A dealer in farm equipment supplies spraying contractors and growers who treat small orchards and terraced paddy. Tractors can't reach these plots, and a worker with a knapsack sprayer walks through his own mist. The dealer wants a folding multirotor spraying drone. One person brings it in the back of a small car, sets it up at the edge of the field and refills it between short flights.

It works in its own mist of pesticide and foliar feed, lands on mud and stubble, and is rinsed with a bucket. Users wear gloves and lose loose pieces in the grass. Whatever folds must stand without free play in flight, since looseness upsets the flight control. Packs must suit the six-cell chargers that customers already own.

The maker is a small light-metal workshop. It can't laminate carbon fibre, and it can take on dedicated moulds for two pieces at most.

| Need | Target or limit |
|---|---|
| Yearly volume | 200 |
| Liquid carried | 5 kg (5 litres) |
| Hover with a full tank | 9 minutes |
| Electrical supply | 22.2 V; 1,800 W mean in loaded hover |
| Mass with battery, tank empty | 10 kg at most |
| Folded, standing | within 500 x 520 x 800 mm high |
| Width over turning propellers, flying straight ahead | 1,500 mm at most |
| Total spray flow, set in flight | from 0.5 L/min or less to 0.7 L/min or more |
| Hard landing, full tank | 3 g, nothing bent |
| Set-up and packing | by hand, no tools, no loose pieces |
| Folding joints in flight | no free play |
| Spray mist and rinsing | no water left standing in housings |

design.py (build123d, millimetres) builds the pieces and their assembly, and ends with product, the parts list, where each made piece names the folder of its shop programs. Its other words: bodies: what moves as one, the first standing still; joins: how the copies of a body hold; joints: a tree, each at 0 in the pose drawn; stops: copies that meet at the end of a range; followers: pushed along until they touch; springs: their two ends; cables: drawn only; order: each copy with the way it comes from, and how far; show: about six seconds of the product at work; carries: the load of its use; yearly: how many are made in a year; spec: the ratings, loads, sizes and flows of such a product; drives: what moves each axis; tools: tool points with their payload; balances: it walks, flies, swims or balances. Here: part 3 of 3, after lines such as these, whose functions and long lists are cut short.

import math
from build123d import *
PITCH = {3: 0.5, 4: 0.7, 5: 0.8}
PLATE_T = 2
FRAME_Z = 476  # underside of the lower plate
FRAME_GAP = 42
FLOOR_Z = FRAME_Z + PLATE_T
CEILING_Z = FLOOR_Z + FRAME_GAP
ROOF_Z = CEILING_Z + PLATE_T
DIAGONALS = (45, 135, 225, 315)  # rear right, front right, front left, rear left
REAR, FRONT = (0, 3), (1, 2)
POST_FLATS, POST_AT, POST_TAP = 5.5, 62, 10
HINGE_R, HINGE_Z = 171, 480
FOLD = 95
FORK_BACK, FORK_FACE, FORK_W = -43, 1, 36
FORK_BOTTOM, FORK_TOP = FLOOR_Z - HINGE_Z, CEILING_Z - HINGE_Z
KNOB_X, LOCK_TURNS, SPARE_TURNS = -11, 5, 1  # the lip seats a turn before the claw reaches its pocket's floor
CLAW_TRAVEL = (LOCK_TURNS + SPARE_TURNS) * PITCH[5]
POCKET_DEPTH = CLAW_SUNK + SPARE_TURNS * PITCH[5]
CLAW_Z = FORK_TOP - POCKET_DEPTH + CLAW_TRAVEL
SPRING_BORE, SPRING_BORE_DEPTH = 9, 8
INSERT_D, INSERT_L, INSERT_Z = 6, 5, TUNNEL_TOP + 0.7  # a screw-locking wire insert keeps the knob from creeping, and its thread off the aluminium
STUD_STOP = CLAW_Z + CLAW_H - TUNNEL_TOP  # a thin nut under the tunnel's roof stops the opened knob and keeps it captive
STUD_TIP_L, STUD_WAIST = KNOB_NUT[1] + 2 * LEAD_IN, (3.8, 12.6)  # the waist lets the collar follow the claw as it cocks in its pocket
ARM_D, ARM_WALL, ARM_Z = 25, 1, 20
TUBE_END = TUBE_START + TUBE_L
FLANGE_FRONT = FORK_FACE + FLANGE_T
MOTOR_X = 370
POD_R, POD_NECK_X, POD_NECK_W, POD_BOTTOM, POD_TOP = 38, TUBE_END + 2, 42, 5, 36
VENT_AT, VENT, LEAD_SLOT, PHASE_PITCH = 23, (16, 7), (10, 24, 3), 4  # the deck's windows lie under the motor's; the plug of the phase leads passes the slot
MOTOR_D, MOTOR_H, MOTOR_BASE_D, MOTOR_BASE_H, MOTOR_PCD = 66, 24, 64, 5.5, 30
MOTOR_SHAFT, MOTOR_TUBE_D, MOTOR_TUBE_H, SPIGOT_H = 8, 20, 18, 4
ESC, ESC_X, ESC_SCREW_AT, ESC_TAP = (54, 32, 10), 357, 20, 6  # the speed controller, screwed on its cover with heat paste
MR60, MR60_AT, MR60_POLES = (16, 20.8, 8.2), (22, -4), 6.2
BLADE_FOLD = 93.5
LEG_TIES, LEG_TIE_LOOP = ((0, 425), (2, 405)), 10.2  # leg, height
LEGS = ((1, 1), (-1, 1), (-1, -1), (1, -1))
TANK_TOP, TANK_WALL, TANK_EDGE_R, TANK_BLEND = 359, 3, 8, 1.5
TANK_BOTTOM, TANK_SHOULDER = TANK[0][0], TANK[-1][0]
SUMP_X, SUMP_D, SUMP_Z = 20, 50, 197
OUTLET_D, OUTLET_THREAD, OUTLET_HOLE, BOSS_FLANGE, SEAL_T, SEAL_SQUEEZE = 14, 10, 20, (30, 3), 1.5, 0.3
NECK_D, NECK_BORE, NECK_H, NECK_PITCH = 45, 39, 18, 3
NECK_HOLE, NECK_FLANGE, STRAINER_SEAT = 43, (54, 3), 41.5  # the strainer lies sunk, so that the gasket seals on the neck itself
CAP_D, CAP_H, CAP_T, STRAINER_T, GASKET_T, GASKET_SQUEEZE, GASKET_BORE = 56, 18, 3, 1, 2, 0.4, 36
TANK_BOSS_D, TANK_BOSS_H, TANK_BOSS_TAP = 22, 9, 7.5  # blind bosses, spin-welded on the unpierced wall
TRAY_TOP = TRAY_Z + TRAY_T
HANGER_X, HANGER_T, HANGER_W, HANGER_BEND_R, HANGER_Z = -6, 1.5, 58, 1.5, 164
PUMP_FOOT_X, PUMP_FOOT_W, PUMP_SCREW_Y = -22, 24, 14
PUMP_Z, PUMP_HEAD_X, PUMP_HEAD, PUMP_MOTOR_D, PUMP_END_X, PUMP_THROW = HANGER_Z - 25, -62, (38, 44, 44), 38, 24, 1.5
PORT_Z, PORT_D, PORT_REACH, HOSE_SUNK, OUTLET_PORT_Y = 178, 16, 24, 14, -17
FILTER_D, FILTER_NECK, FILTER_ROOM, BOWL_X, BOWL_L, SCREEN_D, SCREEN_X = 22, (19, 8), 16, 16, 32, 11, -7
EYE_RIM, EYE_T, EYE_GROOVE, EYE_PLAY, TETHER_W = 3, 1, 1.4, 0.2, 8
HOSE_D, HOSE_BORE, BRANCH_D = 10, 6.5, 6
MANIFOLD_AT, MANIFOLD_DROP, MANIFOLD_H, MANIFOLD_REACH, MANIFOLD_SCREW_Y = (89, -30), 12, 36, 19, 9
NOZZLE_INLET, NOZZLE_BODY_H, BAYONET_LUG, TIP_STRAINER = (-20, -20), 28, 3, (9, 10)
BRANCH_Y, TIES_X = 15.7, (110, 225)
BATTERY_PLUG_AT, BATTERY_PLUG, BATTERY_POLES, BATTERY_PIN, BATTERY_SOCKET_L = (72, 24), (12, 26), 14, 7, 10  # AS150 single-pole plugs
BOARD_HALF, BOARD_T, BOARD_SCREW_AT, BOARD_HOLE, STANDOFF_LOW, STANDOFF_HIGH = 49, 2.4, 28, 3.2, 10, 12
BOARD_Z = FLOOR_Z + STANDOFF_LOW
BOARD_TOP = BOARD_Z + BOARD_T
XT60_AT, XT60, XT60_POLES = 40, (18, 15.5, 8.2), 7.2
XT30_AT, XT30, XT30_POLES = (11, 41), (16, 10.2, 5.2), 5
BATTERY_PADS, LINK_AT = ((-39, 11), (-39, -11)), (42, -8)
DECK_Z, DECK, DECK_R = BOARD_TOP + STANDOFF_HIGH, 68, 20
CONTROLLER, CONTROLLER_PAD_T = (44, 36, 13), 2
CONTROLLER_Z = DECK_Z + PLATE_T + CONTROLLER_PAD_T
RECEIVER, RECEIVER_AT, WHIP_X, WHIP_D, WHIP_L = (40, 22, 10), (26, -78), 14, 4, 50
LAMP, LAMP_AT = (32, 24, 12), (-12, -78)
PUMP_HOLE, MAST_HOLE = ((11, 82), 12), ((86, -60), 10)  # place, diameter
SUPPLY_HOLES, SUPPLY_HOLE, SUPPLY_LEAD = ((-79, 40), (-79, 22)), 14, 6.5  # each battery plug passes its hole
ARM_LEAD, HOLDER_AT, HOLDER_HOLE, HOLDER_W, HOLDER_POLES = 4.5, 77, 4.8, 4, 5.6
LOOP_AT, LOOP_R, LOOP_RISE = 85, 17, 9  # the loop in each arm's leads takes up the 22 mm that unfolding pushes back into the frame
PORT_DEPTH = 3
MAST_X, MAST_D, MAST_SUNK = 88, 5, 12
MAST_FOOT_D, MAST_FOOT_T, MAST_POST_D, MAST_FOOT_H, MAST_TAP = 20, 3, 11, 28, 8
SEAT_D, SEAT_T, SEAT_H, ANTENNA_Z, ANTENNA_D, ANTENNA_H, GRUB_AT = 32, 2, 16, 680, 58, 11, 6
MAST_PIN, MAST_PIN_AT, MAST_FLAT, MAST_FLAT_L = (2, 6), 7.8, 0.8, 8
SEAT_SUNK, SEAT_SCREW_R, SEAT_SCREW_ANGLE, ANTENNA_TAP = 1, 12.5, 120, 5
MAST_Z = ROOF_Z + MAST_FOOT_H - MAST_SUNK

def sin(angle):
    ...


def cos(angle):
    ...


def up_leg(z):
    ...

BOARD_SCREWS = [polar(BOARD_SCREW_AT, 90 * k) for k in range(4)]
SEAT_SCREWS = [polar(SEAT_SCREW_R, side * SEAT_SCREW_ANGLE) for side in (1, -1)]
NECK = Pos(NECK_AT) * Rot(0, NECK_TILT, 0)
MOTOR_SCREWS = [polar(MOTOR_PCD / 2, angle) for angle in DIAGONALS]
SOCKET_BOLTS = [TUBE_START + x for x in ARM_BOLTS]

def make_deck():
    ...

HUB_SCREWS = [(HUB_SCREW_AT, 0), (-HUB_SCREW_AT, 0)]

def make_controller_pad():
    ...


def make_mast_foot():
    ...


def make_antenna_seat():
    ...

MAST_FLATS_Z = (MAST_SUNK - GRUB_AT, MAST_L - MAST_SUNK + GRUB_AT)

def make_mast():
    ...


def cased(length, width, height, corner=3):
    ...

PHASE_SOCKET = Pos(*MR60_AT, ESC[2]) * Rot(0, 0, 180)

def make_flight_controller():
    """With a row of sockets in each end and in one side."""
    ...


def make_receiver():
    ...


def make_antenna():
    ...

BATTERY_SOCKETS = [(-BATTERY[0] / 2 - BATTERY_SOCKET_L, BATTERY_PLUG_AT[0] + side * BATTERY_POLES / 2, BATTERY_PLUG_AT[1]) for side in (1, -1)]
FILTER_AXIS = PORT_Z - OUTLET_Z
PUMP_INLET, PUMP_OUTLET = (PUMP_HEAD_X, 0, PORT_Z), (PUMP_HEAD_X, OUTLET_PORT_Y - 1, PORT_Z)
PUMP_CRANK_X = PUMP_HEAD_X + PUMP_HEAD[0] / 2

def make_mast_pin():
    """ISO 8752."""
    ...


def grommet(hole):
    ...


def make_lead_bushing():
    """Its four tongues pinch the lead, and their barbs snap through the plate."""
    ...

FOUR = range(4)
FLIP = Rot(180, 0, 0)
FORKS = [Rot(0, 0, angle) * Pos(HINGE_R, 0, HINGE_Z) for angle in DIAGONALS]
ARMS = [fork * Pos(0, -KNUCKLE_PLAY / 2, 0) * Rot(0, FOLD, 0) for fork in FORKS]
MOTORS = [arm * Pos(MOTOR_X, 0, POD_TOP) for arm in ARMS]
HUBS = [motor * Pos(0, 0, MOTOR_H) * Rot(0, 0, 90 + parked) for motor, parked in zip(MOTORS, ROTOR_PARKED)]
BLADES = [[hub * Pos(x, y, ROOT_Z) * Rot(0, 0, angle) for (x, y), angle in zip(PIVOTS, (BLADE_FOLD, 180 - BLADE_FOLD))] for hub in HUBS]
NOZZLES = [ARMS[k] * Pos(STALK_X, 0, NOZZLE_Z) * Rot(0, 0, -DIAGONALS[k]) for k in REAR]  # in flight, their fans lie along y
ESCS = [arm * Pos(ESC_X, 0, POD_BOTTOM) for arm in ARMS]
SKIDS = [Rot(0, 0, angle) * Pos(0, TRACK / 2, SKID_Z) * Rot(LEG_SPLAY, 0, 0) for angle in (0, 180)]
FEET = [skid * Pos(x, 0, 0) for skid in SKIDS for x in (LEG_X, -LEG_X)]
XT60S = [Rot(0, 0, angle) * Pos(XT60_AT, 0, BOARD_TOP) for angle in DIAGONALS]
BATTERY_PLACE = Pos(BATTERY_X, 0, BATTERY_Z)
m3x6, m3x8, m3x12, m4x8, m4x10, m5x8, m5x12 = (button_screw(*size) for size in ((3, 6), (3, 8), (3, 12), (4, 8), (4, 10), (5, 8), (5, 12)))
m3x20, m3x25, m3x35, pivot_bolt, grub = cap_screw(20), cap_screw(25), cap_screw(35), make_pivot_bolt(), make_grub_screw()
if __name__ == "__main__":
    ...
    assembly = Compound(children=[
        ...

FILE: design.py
        Pos(0, 0, DECK_Z) * make_deck(),  # Controller deck-1
        *[Pos(x, y, DECK_Z + PLATE_T) * m3x8 for x, y in BOARD_SCREWS],  # Deck screw
        Pos(0, 0, DECK_Z + PLATE_T) * make_controller_pad(),  # Controller pad-1
        Pos(0, 0, CONTROLLER_Z) * make_flight_controller(),  # Flight controller-1
        Pos(*RECEIVER_AT, FLOOR_Z) * make_receiver(),  # Radio receiver-1
        Pos(*LAMP_AT, FRAME_Z) * FLIP * cased(*LAMP),  # Status lamp-1
        *[Pos(x, y, FRAME_Z) * make_lead_bushing() for x, y in SUPPLY_HOLES],  # Lead bushing
        Pos(*PUMP_HOLE[0], FRAME_Z) * grommet(PUMP_HOLE[1]),  # Pump grommet-1
        Pos(*MAST_HOLE[0], CEILING_Z) * grommet(MAST_HOLE[1]),  # Antenna grommet-1
        Pos(MAST_X, 0, ROOF_Z) * make_mast_foot(),  # Mast foot-1
        Pos(MAST_X, 0, CEILING_Z) * FLIP * m4x10,  # Mast screw-1
        Pos(MAST_X, MAST_PIN_AT, ROOF_Z + MAST_FOOT_T) * make_mast_pin(),  # Mast pin-1
        Pos(MAST_X, 0, MAST_Z) * make_mast(),  # Mast-1
        Pos(MAST_X, 0, ANTENNA_Z) * FLIP * make_antenna_seat(),  # Antenna seat-1
        *[Pos(MAST_X + MAST_D / 2 - MAST_FLAT + 4, 0, MAST_Z + z) * Rot(0, 90, 0) * grub for z in MAST_FLATS_Z],  # Mast set screw
        Pos(MAST_X, 0, ANTENNA_Z - SEAT_SUNK) * make_antenna(),  # Satellite antenna-1
        *[Pos(MAST_X + x, y, ANTENNA_Z - SEAT_T) * FLIP * m3x6 for x, y in SEAT_SCREWS],  # Antenna screw
    ])


# ---------------------------------------------------------------- the product

def copies(piece, *numbers):
    return [f"{piece}-{number}" for number in numbers]


def of_arm(k, **pieces):
    """The copies on arm k of pieces that each arm has so many of."""
    return [f"{piece.replace('_', ' ')}-{k * count + i + 1}" for piece, count in pieces.items() for i in range(count)]


def every(piece, count):
    return copies(piece, *range(1, count + 1))


def at(place, x=0, y=0, z=0):
    return [round(v, 3) for v in (place * Pos(x, y, z)).position]


def way(place, x, y, z):
    return [round(v, 5) for v in ((place * Pos(x, y, z)).position - place.position).normalized()]


def put(names, direction=(0, 0, 1), travel=30):
    return {"put": [names] if isinstance(names, str) else names, "from": list(direction), "travel": travel}


def group(name, first, *steps):
    return {"group": name, "steps": [{"put": [first] if isinstance(first, str) else first}, *steps]}


def made(folder, material, finish, **more):
    return {"folder": folder, "material": material, "finish": finish, **more}


def unit(name, material, finish, grams, *threads, **more):
    return {"bought": name, "material": material, "finish": finish, "grams": grams, **({"threads": list(threads)} if threads else {}), **more}


def thread(d, start, end, male=False, pitch=None):
    return {"male": male, "d": d, "pitch": pitch or PITCH[d], "from": list(start), "to": list(end)}


def fastener(name, finish="blackened steel"):
    return {"bought": name, "material": "stainless steel 304", "finish": finish}


ALLOY, HARD_ALLOY, SHEET, LAMINATE = "aluminium 6061-T6", "aluminium 7075-T6", "aluminium 5052-H32", "phenolic laminate"
BLACK, GREY, RED, CARBON, NYLON, RUBBER = "#202123 anodised aluminium", "#38393b anodised aluminium", "#c8243c anodised aluminium", "#2c2d2f plastic", "#1d1d1f plastic", "black rubber"
MOTOR = "brushless outrunner motor 6010, 320 KV, 22.2 V, 60 A, shaft 8 in two 688 bearings"
PUMP = "diaphragm pump 24 V 25 W with brushed motor and check valves, 1.2 L/min at 3 bar, bypass at 4 bar, 10 mm push-in ports"
# From 1 to 4 bar the two nozzles give 0.45 to 0.9 L/min, and 0.23 to 0.46 with their change tips in the bayonet caps
NOZZLE = "flat fan nozzle 110-01, 0.39 L/min at 3 bar, with change tip 110-005, anti-drip check diaphragm and 100 mesh tip strainer, 6 mm push-in, socket for a 12 mm stalk"
SUCTION_FILTER = "suction filter with screw-off bowl and 80 mesh screen that clips into it, swivel inlet M14x1.5, push-in outlet for 10 mm hose"
BLADE_UNIT = "carbon composite folding propeller blade 23 x 8.8 inch, {}, root 20 x 5 with 8 mm eye, sold in balanced pairs"

PIECES = {
    "Lower plate": made("lower_plate", HARD_ALLOY, BLACK),
    "Upper plate": made("upper_plate", HARD_ALLOY, BLACK),
    "Hatch": made("hatch", LAMINATE, CARBON),
    "Controller deck": made("deck", LAMINATE, CARBON),
    "Hatch gasket": made("hatch_gasket", "foam", RUBBER),
    "Side panel": made("side_panel", SHEET, GREY),
    "Hinge fork": made("fork", HARD_ALLOY, BLACK),
    "Hinge pin": made("hinge_pin", "stainless steel 303", "stainless steel"),
    "Lock claw": made("claw", HARD_ALLOY, BLACK),
    "Claw spring": made("claw_spring", "stainless steel 304", "stainless steel"),
    "Lock knob": made("knob", "PA6-GF30", NYLON),
    "Knob stud": made("knob_stud", "stainless steel 303", "stainless steel", threads=[thread(5, (0, 0, -STUD_STOP - STUD_TIP_L), (0, 0, -STUD_WAIST[1]), True)]),
    "Arm socket": made("socket", HARD_ALLOY, BLACK),
    "Arm tube": made("arm_tube", HARD_ALLOY, GREY),
    "Front motor mount": made("motor_mount", ALLOY, BLACK),
    "Rear motor mount": made("motor_mount", ALLOY, "#a32032 anodised aluminium"),
    "Pod cover": made("pod_cover", HARD_ALLOY, BLACK),
    "Propeller hub": made("hub", HARD_ALLOY, BLACK),
    "Hub plate": made("hub_plate", HARD_ALLOY, BLACK),
    "Pivot sleeve": made("pivot_sleeve", "stainless steel 303", "stainless steel"),
    "Nozzle stalk": made("stalk", ALLOY, BLACK),
    "Leg": made("leg", HARD_ALLOY, GREY),
    "Skid": made("skid", HARD_ALLOY, GREY),
    "Foot tee": made("foot_tee", ALLOY, RED),
    "Leg collar": made("collar", ALLOY, BLACK),
    "Middle foam": made("middle_foam", "foam", RUBBER),
    "End foam": made("end_foam", "foam", RUBBER),
    "Battery tray": made("tray", SHEET, BLACK),
    "Battery pad": made("battery_pad", "foam", RUBBER),
    "Controller pad": made("controller_pad", "foam", RUBBER),
    "Tank": made("tank", "HDPE", "#eeede6 plastic"),
    "Cap gasket": made("cap_gasket", "rubber EPDM", RUBBER),
    "Pump hanger": made("hanger", SHEET, BLACK),
    "Mast foot": made("mast_foot", ALLOY, BLACK),
    "Mast": made("mast", HARD_ALLOY, "aluminium"),
    "Antenna seat": made("antenna_seat", ALLOY, BLACK),
    "Distribution board": made("board", "FR4", "green"),
    "Blade CCW": unit(BLADE_UNIT.format("anticlockwise"), "carbon fibre composite", "#3a3b3d plastic", 34),
    "Blade CW": unit(BLADE_UNIT.format("clockwise"), "carbon fibre composite", "#3a3b3d plastic", 34),
    "Motor base": unit(MOTOR, "aluminium 7075", BLACK, 42, *[thread(4, (x, y, 0), (x, y, MOTOR_BASE_H)) for x, y in MOTOR_SCREWS]),
    "Motor stator": unit(MOTOR, "copper on silicon steel", "copper", 115),
    "Motor bell": unit(MOTOR, "aluminium and steel", BLACK, 75, *[thread(3, (x, y, MOTOR_H), (x, y, MOTOR_TUBE_H + 0.5)) for x, y in HUB_SCREWS]),
    "Motor bearing": unit(MOTOR, "bearing steel", "steel", 4),
    "Motor shaft clip": unit(MOTOR, "spring steel", "blackened steel", 0.6),
    "Speed controller": unit("potted three-phase speed controller, 6S 22.2 V, 60 A (80 A for 10 s), with aluminium base and MR60 socket", "aluminium", "#2a2f3a paint", 60,
                             *[thread(3, (side * ESC_SCREW_AT, 0, 0), (side * ESC_SCREW_AT, 0, ESC_TAP)) for side in (1, -1)]),
    "Motor plug MR60": unit("MR60 three-pole cable plug", "PA6", "yellow plastic", 5),
    "Flight controller": unit("agricultural flight controller 5 V 2 W with gyroscopes, accelerometers and barometer", "aluminium", "#4a4d52 paint", 55),
    "Radio receiver": unit("2.4 GHz nine-channel receiver 5 V with whip aerial", "ABS", NYLON, 18),
    "Status lamp": unit("LED status module 5 V 0.5 W", "PC", NYLON, 14),
    "Satellite antenna": unit("satellite receiver with compass, 5 V 0.4 W", "ASA", "#f2f2f0 plastic", 42, *[thread(3, (x, y, SEAT_SUNK), (x, y, SEAT_SUNK + ANTENNA_TAP)) for x, y in SEAT_SCREWS]),
    "Battery": unit("lithium-polymer battery 6S 22.2 V 16 Ah 15C, flight pack with AS150 poles (plus a socket, minus a shrouded pin) and a seven-pin balance lead", "lithium-polymer cells", "#8d9094 plastic", 2000),
    "Battery plug": unit("AS150 anti-spark plug, 7 mm pin, 150 A (250 A for 10 s)", "PA6", "#b8283a plastic", 13),
    "Battery minus plug": unit("AS150 plug, sleeved socket for a 7 mm pin, 150 A (250 A for 10 s)", "PA6", NYLON, 13),
    "Battery strap": unit("hook-and-loop strap 25 x 350", "webbing", "#1b1b1b fabric", 7, flexible=True),
    "Arm socket XT60": unit("XT60PW-F board socket, 60 A", "PA6", "yellow plastic", 5),
    "Arm plug XT60": unit("XT60 cable plug, 60 A", "PA6", "yellow plastic", 5),
    "Pump socket XT30": unit("XT30PW-F board socket, 15 A", "PA6", "yellow plastic", 2),
    "Pump plug XT30": unit("XT30 cable plug, 15 A", "PA6", "yellow plastic", 2),
    "Pump": unit(PUMP, "PP and steel", NYLON, 230, *[thread(4, (PUMP_FOOT_X, side * PUMP_SCREW_Y, HANGER_Z), (PUMP_FOOT_X, side * PUMP_SCREW_Y, HANGER_Z - 8)) for side in (1, -1)]),
    "Pump rotor": unit(PUMP, "copper on silicon steel", "copper", 80),
    "Nozzle valve": unit(NOZZLE, "acetal", NYLON, 16),
    "Tip strainer": unit(NOZZLE, "PP", "#27b257 plastic", 0.5),
    "Nozzle cap": unit(NOZZLE, "acetal", "#27b257 plastic", 4),
    "Suction hose": unit("polyurethane hose 10 x 6.5", "TPU", "#d9d9d2 plastic", 4, flexible=True, tube=HOSE_D),
    "Pressure hose": unit("polyurethane hose 10 x 6.5", "TPU", "#d9d9d2 plastic", 25, flexible=True, tube=HOSE_D),
    "Hose tee": unit("push-in reducing tee 10-6-6 with mounting foot, 10 bar", "PBT", NYLON, 16, *[thread(3, (0, side * MANIFOLD_SCREW_Y, 0), (0, side * MANIFOLD_SCREW_Y, -7)) for side in (1, -1)]),
    "Hose tie": unit("cable tie 4.8 x 150", "PA6", NYLON, 0.7, flexible=True),
    "Leg tie": unit("cable tie 3.6 x 140, nylon, 180 N", "PA6", "white plastic", 0.5, flexible=True),
    "Lead holder": unit("push-mount stand-off cable clip for two 4.5 mm leads, 4.8 mm hole, 2 mm panel", "PA6", NYLON, 0.7),
    "Outlet elbow": unit(SUCTION_FILTER, "acetal", "#c9cacc plastic", 18, thread(OUTLET_D, (0, 0, 0), (0, 0, OUTLET_THREAD), True, 1.5),
                         thread(FILTER_NECK[0], (BOWL_X, 0, FILTER_AXIS), (BOWL_X + FILTER_NECK[1], 0, FILTER_AXIS), True, 1.5)),
    "Filter screen": unit(SUCTION_FILTER, "PP", "white plastic", 2),
    "Filter bowl": unit(SUCTION_FILTER, "PP", NYLON, 6, thread(FILTER_NECK[0], (0, 0, 0), (0, 0, FILTER_NECK[1]), False, 1.5)),
    "Outlet boss": unit("spin-weld boss M14x1.5, HDPE", "HDPE", "#eeede6 plastic", 3, thread(OUTLET_D, (0, 0, -BOSS_FLANGE[1]), (0, 0, OUTLET_THREAD - BOSS_FLANGE[1]), False, 1.5)),
    "Outlet seal": unit("flat seal 14 x 22 x 1.5, EPDM", "rubber EPDM", RUBBER, 0.5),
    "Filler neck": unit("spin-weld filler neck 45 mm, HDPE", "HDPE", "#eeede6 plastic", 10, thread(NECK_D, (0, 0, NECK_H), (0, 0, NECK_FLANGE[1] + EYE_GROOVE), True, NECK_PITCH)),
    "Tank cap": unit("tank cap 45 mm with vent valve", "PP", NYLON, 17, thread(NECK_D, (0, 0, -CAP_T), (0, 0, -CAP_H), False, NECK_PITCH)),
    "Strainer": unit("filler strainer, 40 mesh, for a 39 mm neck", "PP", "white plastic", 5),
    "Cap strap": unit("strap with eyes of 43 and 51 mm, cut from 1 mm EPDM sheet", "rubber EPDM", RUBBER, 1.6, flexible=True),
    "Bowl strap": unit("strap with two eyes of 20 mm, cut from 1 mm EPDM sheet", "rubber EPDM", RUBBER, 1.1, flexible=True),
    "Tank boss": unit("spin-weld boss 22 x 9, HDPE, with a blind stainless insert M5", "HDPE", "#eeede6 plastic", 4, thread(5, (0, 0, TANK_BOSS_H), (0, 0, TANK_BOSS_H - TANK_BOSS_TAP))),
    "Post": unit("hexagon standoff M3 x 42, female-female, 5.5 across flats, aluminium", "aluminium 6061", BLACK, 2.6,
                 thread(3, (0, 0, 0), (0, 0, POST_TAP)), thread(3, (0, 0, FRAME_GAP), (0, 0, FRAME_GAP - POST_TAP))),
    "Hinge bush": unit("flanged plain bush 6 x 8 x 10, flange 12, plastic", "filled pa6 with solid lubricant", "dark grey plastic", 0.41),
    "Pin shim": unit("shim ring DIN 988, 6 x 12 x 0.5, stainless", "stainless steel 301", "stainless steel", 0.33),
    "Pin spring": unit("disc spring DIN 2093 A, 12.5 x 6.2 x 0.7, 660 N, stainless", "stainless spring steel 301", "stainless steel", 0.51),
    "Blade spring": unit("disc spring DIN 2093 C, 16 x 8.2 x 0.4, 154 N, stainless", "stainless spring steel 301", "stainless steel", 0.46),
    "Mast pin": unit("slotted spring pin ISO 8752 2 x 6, stainless", "stainless spring steel 301", "stainless steel", 0.1, flexible=True),
    "Stalk washer": unit("large washer ISO7093 M5, 15 x 1, stainless", "stainless steel 304", "stainless steel", 1.2),
    "Skid plug": unit("rubber end plug for tube dia. 16 x 1", "rubber", RUBBER, 1.4),
    "Lead bushing": unit("split snap-in strain relief bushing for a 6.5 mm lead, 14 mm hole, 2 mm panel", "PA6", NYLON, 1),
    "Pump grommet": unit("rubber grommet for a 12 mm hole, 12 x 9, 2 mm panel", "rubber", RUBBER, 0.6, flexible=True),
    "Antenna grommet": unit("rubber grommet for a 10 mm hole, 10 x 7, 2 mm panel", "rubber", RUBBER, 0.5, flexible=True),
    "Board standoff": unit("tapped brass pillar M3, 10 long", "brass", "brass", 1.6, thread(3, (0, 0, 0), (0, 0, STANDOFF_LOW))),
    "Deck standoff": unit("tapped brass pillar M3 with stud, 12 + 6 long", "brass", "brass", 2.6, thread(3, (0, 0, 0), (0, 0, -6), True), thread(3, (0, 0, STANDOFF_HIGH), (0, 0, STANDOFF_HIGH - 7))),
    "Blade washer": unit("nylon shim washer M8, 8.2 x 16 x 0.8", "PA6", "white plastic", 0.15),

    "Knob insert": unit("screw-locking wire thread insert M5, 5 long, dry-lubricated", "stainless steel 304", "stainless steel", 0.3,
                        thread(5, (0, 0, 0), (0, 0, INSERT_L)), thread(INSERT_D, (0, 0, 0), (0, 0, INSERT_L), True, PITCH[5])),
    "Knob nut": fastener("ISO4035 M5", "stainless steel"),
    "Pin washer": fastener("ISO7089 M4", "stainless steel"),
    "Pin nut": fastener("ISO10511 M4", "stainless steel"),
    "Blade nut": fastener("ISO10511 M4", "stainless steel"),
    "Blade bolt": {"bought": "ISO10642 M4x22", "material": "bolt steel 23MnB4", "finish": "zinc steel"},  # class 10.9, tightened to 3 kN on the sleeve; a blade pulls with 1,250 N
    "Hub screw": fastener("ISO4762 M3x20", "stainless steel"),
    "Nozzle bolt": fastener("ISO4762 M3x20", "stainless steel"),
    "Arm bolt": fastener("ISO4762 M3x35", "stainless steel"),
    "Leg bolt": fastener("ISO4762 M3x25"),
    "Mast set screw": fastener("ISO4026 M3x4"),
    "Hatch screw": fastener("ISO7380 M3x12"),
    "Stalk screw": fastener("ISO7380 M5x12"),
    "Tank screw": fastener("ISO7380 M5x8", "stainless steel"),
    **{name: fastener("ISO10511 M3") for name in ("Arm nut", "Leg nut", "Nozzle nut")},
    **{name: fastener("ISO7380 M3x6") for name in ("Panel screw", "Standoff screw", "Antenna screw")},
    **{name: fastener("ISO7380 M3x8") for name in ("Lower plate screw", "Upper plate screw", "Cover screw", "Controller screw", "Hose tee screw", "Deck screw")},
    **{name: fastener("ISO7380 M4x8") for name in ("Motor screw", "Pump screw")},
    **{name: fastener("ISO7380 M4x10") for name in ("Tray screw", "Collar screw", "Mast screw")},
}

BODIES, JOINTS, JOINS, STOPS, FOLLOWERS, SPRINGS, DRIVES = {"frame": ["Lower plate-1"]}, [], [], [], [], [], []
MOUNT_NAMES = ("Rear motor mount-1", "Front motor mount-1", "Front motor mount-2", "Rear motor mount-2")
BLADE_NAMES = [copies("Blade CW" if k % 2 else "Blade CCW", k // 2 * 2 + 1, k // 2 * 2 + 2) for k in FOUR]

for k in FOUR:
    n, spray = k + 1, of_arm(REAR.index(k), Nozzle_stalk=1, Stalk_washer=1, Stalk_screw=1, Nozzle_valve=1, Tip_strainer=1, Nozzle_cap=1, Nozzle_bolt=1, Nozzle_nut=1, Hose_tie=2) if k in REAR else []
    BODIES[f"arm {n}"] = [*of_arm(k, Arm_socket=1, Hinge_bush=2, Arm_tube=1, Arm_bolt=4, Arm_nut=4, Pod_cover=1, Cover_screw=4, Speed_controller=1, Controller_screw=2,
                                   Motor_plug_MR60=1, Motor_base=1, Motor_stator=1, Motor_bearing=2, Motor_screw=4), MOUNT_NAMES[k], *spray]
    BODIES[f"rotor {n}"] = of_arm(k, Motor_bell=1, Motor_shaft_clip=1, Propeller_hub=1, Hub_plate=1, Hub_screw=2, Blade_bolt=2, Blade_nut=2, Blade_washer=4, Blade_spring=2, Pivot_sleeve=2)
    BODIES[f"knob {n}"], BODIES[f"claw {n}"] = of_arm(k, Lock_knob=1, Knob_stud=1, Knob_nut=1), of_arm(k, Lock_claw=1)
    JOINTS += [
        # The claw holds the raised arm; the pin's springs brake it on its way down to the heel
        {"name": f"fold {n}", "type": "hinge", "on": "frame", "moves": f"arm {n}", "at": at(FORKS[k]), "axis": way(FORKS[k], 0, -1, 0), "range": [0, FOLD], "holds_by": [f"Lock claw-{n}", f"Arm socket-{n}"]},
        {"name": f"knob {n}", "type": "screw", "on": "frame", "moves": f"knob {n}", "at": at(FORKS[k], KNOB_X, 0, FORK_TOP), "axis": [0, 0, -1], "pitch": PITCH[5], "range": [0, 360 * (LOCK_TURNS + SPARE_TURNS)]},
        {"name": f"claw {n}", "type": "slide", "on": "frame", "moves": f"claw {n}", "at": at(FORKS[k], KNOB_X, 0, FORK_TOP), "axis": [0, 0, -1], "range": [0, CLAW_TRAVEL]},
        {"name": f"rotor {n}", "type": "hinge", "on": f"arm {n}", "moves": f"rotor {n}", "at": at(MOTORS[k]), "axis": way(MOTORS[k], 0, 0, -1 if k % 2 else 1), "after": {f"fold {n}": FOLD}},
    ]
    for i, name in enumerate(BLADE_NAMES[k]):
        body = f"blade {n}{'ab'[i]}"
        BODIES[body] = [name]
        JOINTS.append({"name": body, "type": "hinge", "on": f"rotor {n}", "moves": body, "at": at(BLADES[k][i]), "axis": way(HUBS[k], 0, 0, 1 if i else -1), "range": [0, 2 * BLADE_FOLD],
                       "after": {f"fold {n}": FOLD}, "holds_by": [f"Blade washer-{4 * k + 2 * i + 2}", name]})
        STOPS += [{"joint": body, "at": end, "between": [name, f"Propeller hub-{n}"]} for end in (0, 2 * BLADE_FOLD)]
    STOPS += [{"joint": f"fold {n}", "at": end, "between": [f"Arm socket-{n}", f"Hinge fork-{n}"]} for end in (0, FOLD)]
    STOPS.append({"joint": f"knob {n}", "at": 0, "between": [f"Knob nut-{n}", f"Hinge fork-{n}"]})
    FOLLOWERS.append({"joint": f"claw {n}", "between": [f"Lock claw-{n}", f"Knob stud-{n}"], "toward": -1})
    SPRINGS.append({"copy": f"Claw spring-{n}", "from": ["frame", at(FORKS[k], KNOB_X, 0, FORK_TOP - POCKET_DEPTH)], "to": [f"claw {n}", at(FORKS[k], KNOB_X, 0, CLAW_Z + SPRING_BORE_DEPTH)]})
    DRIVES.append({"joint": f"rotor {n}", "by": [f"Motor stator-{n}", f"Motor bell-{n}"], "rated": 1.2, "peak": 1.8, "speed": 5200 * 6})
    JOINS += [[f"Lock knob-{n}", f"Knob stud-{n}", "overmould"], [f"Lead holder-{n}", "Lower plate-1", "snap"],
              [f"Motor plug MR60-{n}", f"Speed controller-{n}", "press"], [f"Arm socket XT60-{n}", "Distribution board-1", "solder"],
              [f"Arm plug XT60-{n}", f"Arm socket XT60-{n}", "press"], [f"Skid plug-{n}", f"Skid-{k // 2 + 1}", "press"], [f"End foam-{n}", f"Skid-{k // 2 + 1}", "press"],
              *[[name, f"Arm socket-{n}", "press"] for name in of_arm(k, Hinge_bush=2)], *[[name, f"Arm tube-{n}", "tie"] for name in spray[-2:]]]

BODIES["pump rotor"] = ["Pump rotor-1"]
JOINTS.append({"name": "pump", "type": "hinge", "on": "frame", "moves": "pump rotor", "at": [PUMP_CRANK_X, 0, PUMP_Z], "axis": [1, 0, 0]})
DRIVES.append({"joint": "pump", "by": ["Pump-1", "Pump rotor-1"], "rated": 0.05, "peak": 0.15, "speed": 3000 * 6})
# Screws in tapped metal go in with medium threadlocker, which isn't listed as a join
JOINS += [
    ["Cap strap-1", "Filler neck-1", "snap"], ["Cap strap-1", "Tank cap-1", "snap"], ["Bowl strap-1", "Outlet elbow-1", "snap"], ["Bowl strap-1", "Filter bowl-1", "snap"], ["Filter screen-1", "Filter bowl-1", "snap"],
    ["Filler neck-1", "Tank-1", "weld"], ["Outlet boss-1", "Tank-1", "weld"], ["Pump socket XT30-1", "Distribution board-1", "solder"],
    *[[name, "Tank-1", "weld"] for name in every("Tank boss", 8)], *[[name, "Lower plate-1", "snap"] for name in every("Lead bushing", 2)],
    *[[f"Middle foam-{n}", f"Skid-{n}", "press"] for n in (1, 2)], *[[f"Leg tie-{n + 1}", f"Leg-{i + 1}", "tie"] for n, (i, _) in enumerate(LEG_TIES)], ["Mast pin-1", "Mast foot-1", "press"],
    # The straps close by hook and loop
    *[[name, held, "tie"] for name in every("Battery strap", 2) for held in ("Battery-1", "Battery tray-1")],
    # Hoses are held by their ports' toothed collets and sealed by their O-rings, and plugs by their sprung contacts
    ["Suction hose-1", "Outlet elbow-1", "press"], ["Suction hose-1", "Pump-1", "press"], ["Pressure hose-1", "Pump-1", "press"], ["Pressure hose-1", "Hose tee-1", "press"],
    ["Battery plug-1", "Battery-1", "press"], ["Battery minus plug-1", "Battery-1", "press"], ["Pump plug XT30-1", "Pump socket XT30-1", "press"],
    # These are stuck on with double-sided tape, and peel off to be changed
    ["Battery pad-1", "Battery tray-1", "glue"], ["Controller pad-1", "Controller deck-1", "glue"], ["Flight controller-1", "Controller pad-1", "glue"],
    ["Radio receiver-1", "Lower plate-1", "glue"], ["Status lamp-1", "Lower plate-1", "glue"],
]

X, Y, Z, NX, NY, NZ = (1, 0, 0), (0, 1, 0), (0, 0, 1), (-1, 0, 0), (0, -1, 0), (0, 0, -1)


def gear_bolts(row, feet):
    return [step for i in feet for step in (put(f"Leg bolt-{4 * row + i + 1}", way(FEET[i], *Y)), put(f"Leg nut-{4 * row + i + 1}", way(FEET[i], *NY), 8))]


def skid_steps(s):
    out, back = way(SKIDS[s], *X), way(SKIDS[s], *NX)
    ends = [put(f"{piece}-{2 * s + i + 1}", side, 150) for piece in ("End foam", "Skid plug") for i, side in enumerate((out, back))]
    return [group(f"skid {s + 1}", f"Skid-{s + 1}", put(f"Middle foam-{s + 1}", out, 290), put(f"Foot tee-{2 * s + 1}", out, 150), put(f"Foot tee-{2 * s + 2}", back, 150), *gear_bolts(0, (2 * s, 2 * s + 1)), *ends),
            put(f"@skid {s + 1}", way(SKIDS[s], *NZ), 40), *gear_bolts(1, (2 * s, 2 * s + 1))]


def arm_steps(k):
    n, out, up, down = k + 1, way(ARMS[k], *X), way(ARMS[k], *Z), way(ARMS[k], *NZ)
    left, right = way(FORKS[k], *Y), way(FORKS[k], *NY)
    stalk, nozzle, ties = [], [], []
    if k in REAR:
        i = REAR.index(k)
        stalk = [put(f"Nozzle stalk-{i + 1}", down), put(f"Stalk washer-{i + 1}", up), put(f"Stalk screw-{i + 1}", up)]
        nozzle = [put(of_arm(i, Nozzle_valve=1, Tip_strainer=1, Nozzle_cap=1), down, 15), put(f"Nozzle bolt-{i + 1}", way(NOZZLES[i], *Y), 25), put(f"Nozzle nut-{i + 1}", way(NOZZLES[i], *NY), 8)]
        ties = [{"put": of_arm(i, Hose_tie=2), "in_place": "tied"}]
    # The motor's leads are plugged in while the cover is held beside the pod. The harness goes up the empty tube, plug first, and the cross bolts go in beside it afterwards
    cover = group(f"cover {n}", f"Pod cover-{n}", *stalk, put(f"Speed controller-{n}", up), put(of_arm(k, Controller_screw=2), down, 12), put(f"Motor plug MR60-{n}", way(ARMS[k], *NX), 10))
    arm = group(f"arm {n}", f"Arm socket-{n}", put(f"Hinge bush-{2 * k + 1}", left, 15), put(f"Hinge bush-{2 * k + 2}", right, 15), put(f"Arm tube-{n}", out, 55), put(MOUNT_NAMES[k], out, 55),
                put(of_arm(k, Motor_base=1, Motor_stator=1, Motor_bell=1, Motor_bearing=2, Motor_shaft_clip=1), up), put(of_arm(k, Motor_screw=4), down, 55),
                cover, put(f"@cover {n}", down), put(of_arm(k, Cover_screw=4), down, 12), put(of_arm(k, Arm_bolt=4), up, 40), put(of_arm(k, Arm_nut=4), down, 10), *nozzle, *ties)
    stack = of_arm(k, Pin_shim=1, Pin_spring=2, Pin_washer=1, Pin_nut=1)
    return [arm, put(f"@arm {n}", way(FORKS[k], *X), 200), put(f"Hinge pin-{n}", left, 50), *[put(name, right, 15) for name in stack]]


def propeller_steps(k):
    n, up, washers = k + 1, way(HUBS[k], *Z), of_arm(k, Blade_washer=4)
    return [group(f"propeller {n}", f"Propeller hub-{n}", put(of_arm(k, Blade_bolt=2), way(HUBS[k], *NZ), 25), put(of_arm(k, Pivot_sleeve=2), up), put(of_arm(k, Blade_spring=2), up), put(washers[0::2], up),
                  put(BLADE_NAMES[k], up), put(washers[1::2], up), put(f"Hub plate-{n}", up), put(of_arm(k, Blade_nut=2), up)),
            put(f"@propeller {n}", up), put(of_arm(k, Hub_screw=2), up)]


OUT_OF_NECK = way(NECK, *Z)
ORDER = [
    {"put": ["Battery tray-1"]}, put(every("Leg collar", 4)), put(every("Tray screw", 8), NZ, 15),
    *[put(f"Leg-{i + 1}", way(FEET[i], *NZ), 140) for i in FOUR], *gear_bolts(2, FOUR), *skid_steps(0), *skid_steps(1),
    group("tank", "Tank-1", put("Filler neck-1", OUT_OF_NECK), put("Outlet boss-1", NZ, 20), put(every("Tank boss", 4), Z, 20), put(copies("Tank boss", 5, 6, 7, 8), NZ, 20),
          put("Outlet seal-1", NZ, 20), put(["Outlet elbow-1", "Filter screen-1", "Filter bowl-1"], NZ, 20), {"put": ["Bowl strap-1"], "in_place": "threaded"},
          put("Strainer-1", OUT_OF_NECK, 50), put("Cap gasket-1", OUT_OF_NECK), put("Tank cap-1", OUT_OF_NECK), {"put": ["Cap strap-1"], "in_place": "threaded"},
          group("pump", ["Pump-1", "Pump rotor-1"], put("Pump hanger-1", Z, 60), put(every("Pump screw", 2), Z, 55)),
          put("Suction hose-1", NX), {"put": ["@pump"], "path": [[-20, 0, 0], [0, 0, -60]]}, put(copies("Tank screw", 5, 6, 7, 8), NZ, 20)),
    put("@tank", NZ, 400), put(every("Tank screw", 4), Z, 20), put("Battery pad-1", Z, 10),
    *[put(f"Leg collar-{i + 5}", way(FEET[i], *Z), 35) for i in FOUR], *gear_bolts(3, FOUR),
    group("frame", "Lower plate-1", put(every("Hinge fork", 4) + every("Post", 4) + every("Board standoff", 4), Z, 50), put(every("Lower plate screw", 20) + every("Standoff screw", 4), NZ, 15),
          put(every("Knob insert", 4), Z, 20), put(["Hose tee-1", "Status lamp-1"], NZ), put(every("Hose tee screw", 2), Z, 50), put("Pump grommet-1", Z, 50), put("Radio receiver-1", Z, 100)),
    put("@frame", Z, 70), put(every("Collar screw", 8), Z, 55), {"put": ["Pressure hose-1"], "in_place": "threaded"},
    # The battery's leads are soldered to the board on the bench. Their plugs pass the plate's holes, and the bushings are then closed round the leads and snapped in
    group("board", "Distribution board-1", put(every("Arm socket XT60", 4) + ["Pump socket XT30-1"])), put("@board", Z, 50), put(every("Deck standoff", 4), Z, 40), put(every("Lead bushing", 2), NZ),
    *[step for k in FOUR for step in arm_steps(k)],
    *[{"put": [f"Arm plug XT60-{k + 1}"], "path": [at(Rot(0, 0, DIAGONALS[k]), 7.5), [0, 0, 60]]} for k in FOUR], put(every("Lead holder", 4), Z, 50),
    {"put": ["Pump plug XT30-1"], "path": [[0, 10, 0], [0, 0, 60]]}, {"put": every("Leg tie", 2), "in_place": "tied"},
    put("Controller deck-1"), put(every("Deck screw", 4)), put("Controller pad-1"), put("Flight controller-1"),
    put(every("Side panel", 4), Z, 60), *[put(f"Panel screw-{2 * k + i + 1}", way(FORKS[k], *side), 12) for k in FOUR for i, side in enumerate((Y, NY))],
    group("roof", "Upper plate-1", group("mast foot", "Mast foot-1", put("Mast pin-1", NZ, 10)), put("@mast foot"), put("Mast screw-1", NZ, 15), put("Mast-1"),
          group("antenna", "Antenna seat-1", put("Satellite antenna-1"), put(every("Antenna screw", 2), NZ, 12)), put("@antenna"), put(every("Mast set screw", 2), X, 8), put("Antenna grommet-1")),
    put("@roof"), put(every("Upper plate screw", 16), Z, 15), put(every("Claw spring", 4)), put(every("Lock claw", 4)),
    *[step for k in FOUR for step in (group(f"knob {k + 1}", f"Knob stud-{k + 1}", put(f"Lock knob-{k + 1}")), put(f"@knob {k + 1}"),
                                      {"put": [f"Knob nut-{k + 1}"], "path": [[0, 0, -STUD_TIP_L - 1], at(Rot(0, 0, DIAGONALS[k]), 20)]})],
    put("Hatch gasket-1"), put("Hatch-1"), put(every("Hatch screw", 4)),
    *[step for k in FOUR for step in propeller_steps(k)],
    {"put": ["Battery-1"], "path": [[0, 0, 7], [0, 260, 0]]}, {"put": every("Battery strap", 2), "in_place": "threaded"}, put(["Battery plug-1", "Battery minus plug-1"], NX, 60),
]

# Supply rails
#   22.2 V: the 6S 16 Ah battery, 80 A in hover and 220 A in bursts of full throttle; two AS150 plugs of opposite gender (the isolator) and two 8 AWG leads to the distribution board.
#     As on other such aircraft the pack has no cut-out and the rail no fuse, since either would drop it: the flight controller reads the voltage, warns at 3.6 V a cell and lands at 3.5,
#     and the charger watches each cell by the balance lead. A main fuse that opens only on a short is still missing, and must be fitted before release. Pump and converter have their fuses on the board, whose copper bears 185 A without pause.
#     Four speed controllers, 20 A each in hover and 55 A at full throttle: XT60 plugs and two 12 AWG cores, which run with the signal lead in a green braided sleeve
#     from a clip and a loop in the frame through fork and tube; three phase leads from each motor to an MR60 plug on its controller.
#     Pump, 1.2 A: a chip on the board turns the flight controller's servo pulses (1 to 2 ms) into the duty of a fused MOSFET, and stops the pump if they fail; XT30 plug and two 20 AWG cores.
#   5 V, 1 A: the board's converter, by the link lead (with battery voltage sense and the pump's pulses) to the flight controller,
#     which feeds the satellite receiver and compass, the radio receiver and the status lamp by their leads.
#   Signals: a two-core PWM lead from the flight controller to each speed controller. The motors are sensorless and have no brakes.
#   Stopping: disarming by radio cuts all four drives and the pump; a flying machine has no stop button.
HERE, GREEN = Pos(0, 0, 0), "#5cc23f rubber"
CORES = (((1.7, 13), (2.5, 15.5), (5.6, 16.7)), ((6.3, 13), (5.8, 19), (6.2, 21.5)))  # y, z of each core in the fork, in the socket and in the tube, where all lie on one side of the bolts
SIGNAL = ((-2.2, 13), (1, 21), (4.4, 26))
ESC_TOP, CONTROLLER_MID = POD_BOTTOM + ESC[2], CONTROLLER_Z + CONTROLLER[2] / 2


def cable(d, finish, *points):
    """Each point: body, the place that it is measured in, point, heading."""
    return {"d": d, "finish": finish, "through": [[body, at(place, *point), way(place, *heading)] for body, place, point, heading in points]}


def fixed(d, finish, *points):
    return cable(d, finish, *[("frame", HERE, point, heading) for point, heading in points])


def coil(place, x, y, radius, side, low, high):
    """One turn that leaves the line y at x toward that side, and rises to cross itself."""
    turn = lambda a: (x + radius * sin(a), y + side * radius * (1 - cos(a)), low + (high - low) * min(a / 270, 1))
    slope = (high - low) / (1.5 * math.pi * radius)
    return [("frame", place, turn(a), (cos(a), side * sin(a), slope if 0 < a < 270 else 0)) for a in range(0, 361, 60)]


def through_arm(k, lane):
    arm, (fork, socket, tube) = f"arm {k + 1}", lane
    return [("frame", FORKS[k], (FORK_BACK, *fork), X), ("frame", FORKS[k], (KNOB_X, *fork), X), (arm, ARMS[k], (FLANGE_FRONT, *socket), X),
            (arm, ARMS[k], (SOCKET_BOLTS[0] - 2, *tube), X), (arm, ARMS[k], (TUBE_END + 4, *tube), X)]


def arm_cables(k):
    arm, plug_end, level = f"arm {k + 1}", 2 * XT60[0] - 9, BOARD_TOP + XT60[2] / 2 - HINGE_Z
    sx, sy = LEGS[k]
    turn = sx * sy
    for side, lane in zip((-1, 1), CORES):
        y = side * HOLDER_POLES / 2
        yield cable(ARM_LEAD, GREEN, ("frame", XT60S[k], (plug_end, side * XT60_POLES / 2, XT60[2] / 2), X), ("frame", FORKS[k], (HOLDER_AT - HINGE_R - HOLDER_W / 2, y, level), X),
                    *coil(FORKS[k], LOOP_AT - HINGE_R, y, LOOP_R - turn * y, turn, level, level + LOOP_RISE), *through_arm(k, lane),
                    (arm, ARMS[k], (TUBE_END + 20 + 2 * side, 7 + 3 * side, ESC_TOP), (1, 0, -0.45 - 0.15 * side)))
    yield cable(2, GREEN, ("frame", HERE, (sx * (CONTROLLER[0] / 2 - PORT_DEPTH), sy * 11, CONTROLLER_MID), (sx, 0, 0)), ("frame", FORKS[k], (-110, -turn * 6, 33), X),
                *coil(FORKS[k], -76, -turn * 6, 7, -turn, 32, 28), *through_arm(k, SIGNAL), (arm, ARMS[k], (TUBE_END + 19, -3, ESC_TOP), (0.4, -0.3, -1)))
    for i in (-1, 0, 1):  # 100 mm long, laid round in the pod, so that the cover can be held clear
        z, plug = 22 + 3.5 * i, ESCS[k] * PHASE_SOCKET
        yield cable(3, RUBBER, (arm, MOTORS[k], (VENT_AT, i * PHASE_PITCH, MOTOR_BASE_H + 1), NZ), (arm, MOTORS[k], (VENT_AT, i * PHASE_PITCH, -1), NZ), (arm, ARMS[k], (MOTOR_X + 21, 12 + 3 * i, z), (-0.4, 1, -0.2)),
                    (arm, ARMS[k], (MOTOR_X + 6, 23, z), NX), (arm, ARMS[k], (MOTOR_X - 16, 23, z), NX), (arm, ARMS[k], (MOTOR_X - 27 + i, 10 + 3 * i, z + 1 - i), NY), (arm, plug, (2 * MR60[0] - 9, -i * MR60_POLES, MR60[2] / 2), NX))


def branch_hose(k):
    """A 6 x 4 polyurethane hose from the tee to a nozzle. It bends with the arm, so it is listed among the cables"""
    arm, s, nozzle = f"arm {k + 1}", 1 if k else -1, NOZZLES[REAR.index(k)]
    mouth = (MANIFOLD_AT[0], MANIFOLD_AT[1] - s * (MANIFOLD_REACH - 7), FRAME_Z - MANIFOLD_DROP - 1)
    return cable(BRANCH_D, "#d9d9d2 plastic", ("frame", HERE, mouth, (0, -s, 0)), ("frame", HERE, (mouth[0], mouth[1] - 8 * s, mouth[2]), (0, -s, 0)), ("frame", HERE, (112, -s * 71, FRAME_Z - 9), (1, -0.4 * s, 0.4)),
                 ("frame", FORKS[k], (-8, s * 33, 4), (1, 0, 0.1)), (arm, ARMS[k], (56, s * 22, ARM_Z), (1, -0.2 * s, 0)),
                 *[(arm, ARMS[k], (x, s * BRANCH_Y, ARM_Z), X) for x in TIES_X], (arm, ARMS[k], (290, s * 18, -5), (1, -0.25 * s, -0.7)),
                 (arm, ARMS[k], (338, -s * 26, -62), (0.6, -0.5 * s, -1)), (arm, nozzle, (NOZZLE_INLET[0] - 3, 0, NOZZLE_INLET[1]), X), (arm, nozzle, (NOZZLE_INLET[0] + 7, 0, NOZZLE_INLET[1]), X))


def battery_lead(i):
    (x, y), (u, v) = SUPPLY_HOLES[i], BATTERY_PADS[i]
    plug = at(BATTERY_PLACE * Pos(BATTERY_SOCKETS[i]), -BATTERY_PLUG[1])
    return fixed(SUPPLY_LEAD, ("#d0304a rubber", RUBBER)[i], (plug, NX), ((x - 22, plug[1] - 12, plug[2] + 22), (0, -0.7, 1)), ((x, y, FRAME_Z - 6), Z), ((x, y, FLOOR_Z + 6), Z),
                 (((x + u) / 2 + 2, (y + v) / 2 + 2, BOARD_TOP + 22), (u - x, v - y, 0)), ((u, v, BOARD_TOP), NZ))


def pump_lead(i):
    """It crosses over the battery's way to the rear right leg, and is tied there."""
    side, (x, y), (leg, z) = 1 - 2 * i, PUMP_HOLE[0], LEG_TIES[0]
    tied, aside = FEET[leg] * Pos(-LEG_TIE_LOOP, -1.1 * side, up_leg(z)), 48 + 1.1 * side
    return fixed(2, ("#d0304a rubber", RUBBER)[i], ((x + side * XT30_POLES / 2, XT30_AT[1] + 2 * XT30[0] - 9, BOARD_TOP + XT30[2] / 2), Y), ((x + 1.5 * side, y, FRAME_Z + 1), NZ), ((x + 22, y + 3 - 1.1 * side, FRAME_Z - 15), (1, 0.1, -0.2)),
                 (at(tied, 0, 0, 4), way(tied, *NZ)), (at(tied, 0, 0, -4), way(tied, *NZ)), ((aside, 108, TRAY_TOP + 8), (-0.1, 0.3, -1)), ((aside, 114, TANK_TOP - 20), NZ), ((aside, 113, TANK_SHOULDER - 10), (0, -0.2, -1)),
                 ((aside - 8, 72, SUMP_Z), (-0.2, -0.6, -1)), ((x + 4 * side, PUMP_MOTOR_D / 2, PUMP_Z), NY))


CABLES = [
    *[lead for k in FOUR for lead in arm_cables(k)], *[branch_hose(k) for k in REAR], *[lead(i) for lead in (battery_lead, pump_lead) for i in (0, 1)],
    fixed(3, RUBBER, ((*LINK_AT, BOARD_TOP), Z), ((LINK_AT[0], LINK_AT[1] + 2, DECK_Z), Z), ((CONTROLLER[0] / 2 - PORT_DEPTH, -4, CONTROLLER_MID), NX)),
    fixed(2.5, RUBBER, ((RECEIVER_AT[0] - 12, RECEIVER_AT[1], FLOOR_Z + RECEIVER[2]), Z), ((11, -52, CONTROLLER_MID), Y), ((11, PORT_DEPTH - CONTROLLER[1] / 2, CONTROLLER_MID), Y)),
    fixed(2.5, RUBBER, ((*LAMP_AT, FRAME_Z), Z), ((*LAMP_AT, BOARD_Z), Z), ((-11, -52, CONTROLLER_MID), Y), ((-11, PORT_DEPTH - CONTROLLER[1] / 2, CONTROLLER_MID), Y)),
    fixed(2.5, "#45474a rubber", ((MAST_X + ANTENNA_D / 2 * cos(30), -ANTENNA_D / 2 * sin(30), ANTENNA_Z + 2), (1, -0.6, -0.2)), ((MAST_X + 31, -19, ANTENNA_Z - 18), (-0.4, 0.2, -1)), ((MAST_X - 5, -5, 592), NZ),
          ((MAST_X + 3, -50, 546), (0.1, -1, -0.9)), ((*MAST_HOLE[0], CEILING_Z + 1), (-0.15, 0, -1)), ((72, -42, CONTROLLER_MID - 4), (-0.7, 1, 0)), ((42, 1, CONTROLLER_MID + 3), (-1, 0.5, 0)), ((CONTROLLER[0] / 2 - PORT_DEPTH, 3, CONTROLLER_MID), NX)),
]

product = {
    "name": "Folding four-rotor crop sprayer, 5 kg",
    "yearly": 200,
    "pieces": PIECES, "bodies": BODIES, "joins": JOINS, "joints": JOINTS, "stops": STOPS, "followers": FOLLOWERS, "springs": SPRINGS, "drives": DRIVES,
    "cables": CABLES,
    "order": ORDER,
    "balances": True,
    "tools": [{"on": "Tank-1", "at": [0, 0, TANK_SHOULDER + 15], "payload_kg": 5}],
    "carries": [{"on": ["Tank-1"], "newtons": 50}],
    "show": [
        {"move": {f"fold {k + 1}": FOLD for k in FOUR}, "seconds": 1.6},
        {"move": {f"knob {k + 1}": 360 * LOCK_TURNS for k in FOUR}, "seconds": 0.8},
        {"move": {f"blade {k + 1}{i}": BLADE_FOLD for k in FOUR for i in "ab"}, "seconds": 1},
        {"move": {**{f"rotor {k + 1}": 1800 for k in FOUR}, "pump": 1800}, "seconds": 3, "steady": True},
    ],
    "spec": {
        "grams": 9000,
        "volts": 22.2, "watts": 1800, "run_hours": 0.15,
        "loads": [{"joint": "fold 2", "newton_metres": 23}, {"in": "Tank-1", "bar": 0.02}, {"in": "Pressure hose-1", "bar": 4},  # full thrust at a motor; the tank is vented
                  {"on": "Tank-1", "newtons": 150, "way": [0, 0, -1]}],  # a full tank in a 3 g landing
        "flows": [{"of": "water", "bar": 0, "in": [SUMP_X, 0, SUMP_Z + 2 * TANK_WALL], "out": [PUMP_HEAD_X, 0, PORT_Z], "bore": 5},
                  {"of": "water", "bar": 4, "in": list(PUMP_OUTLET), "out": [*MANIFOLD_AT, FRAME_Z - MANIFOLD_DROP - 1], "bore": 5}],
    },
}
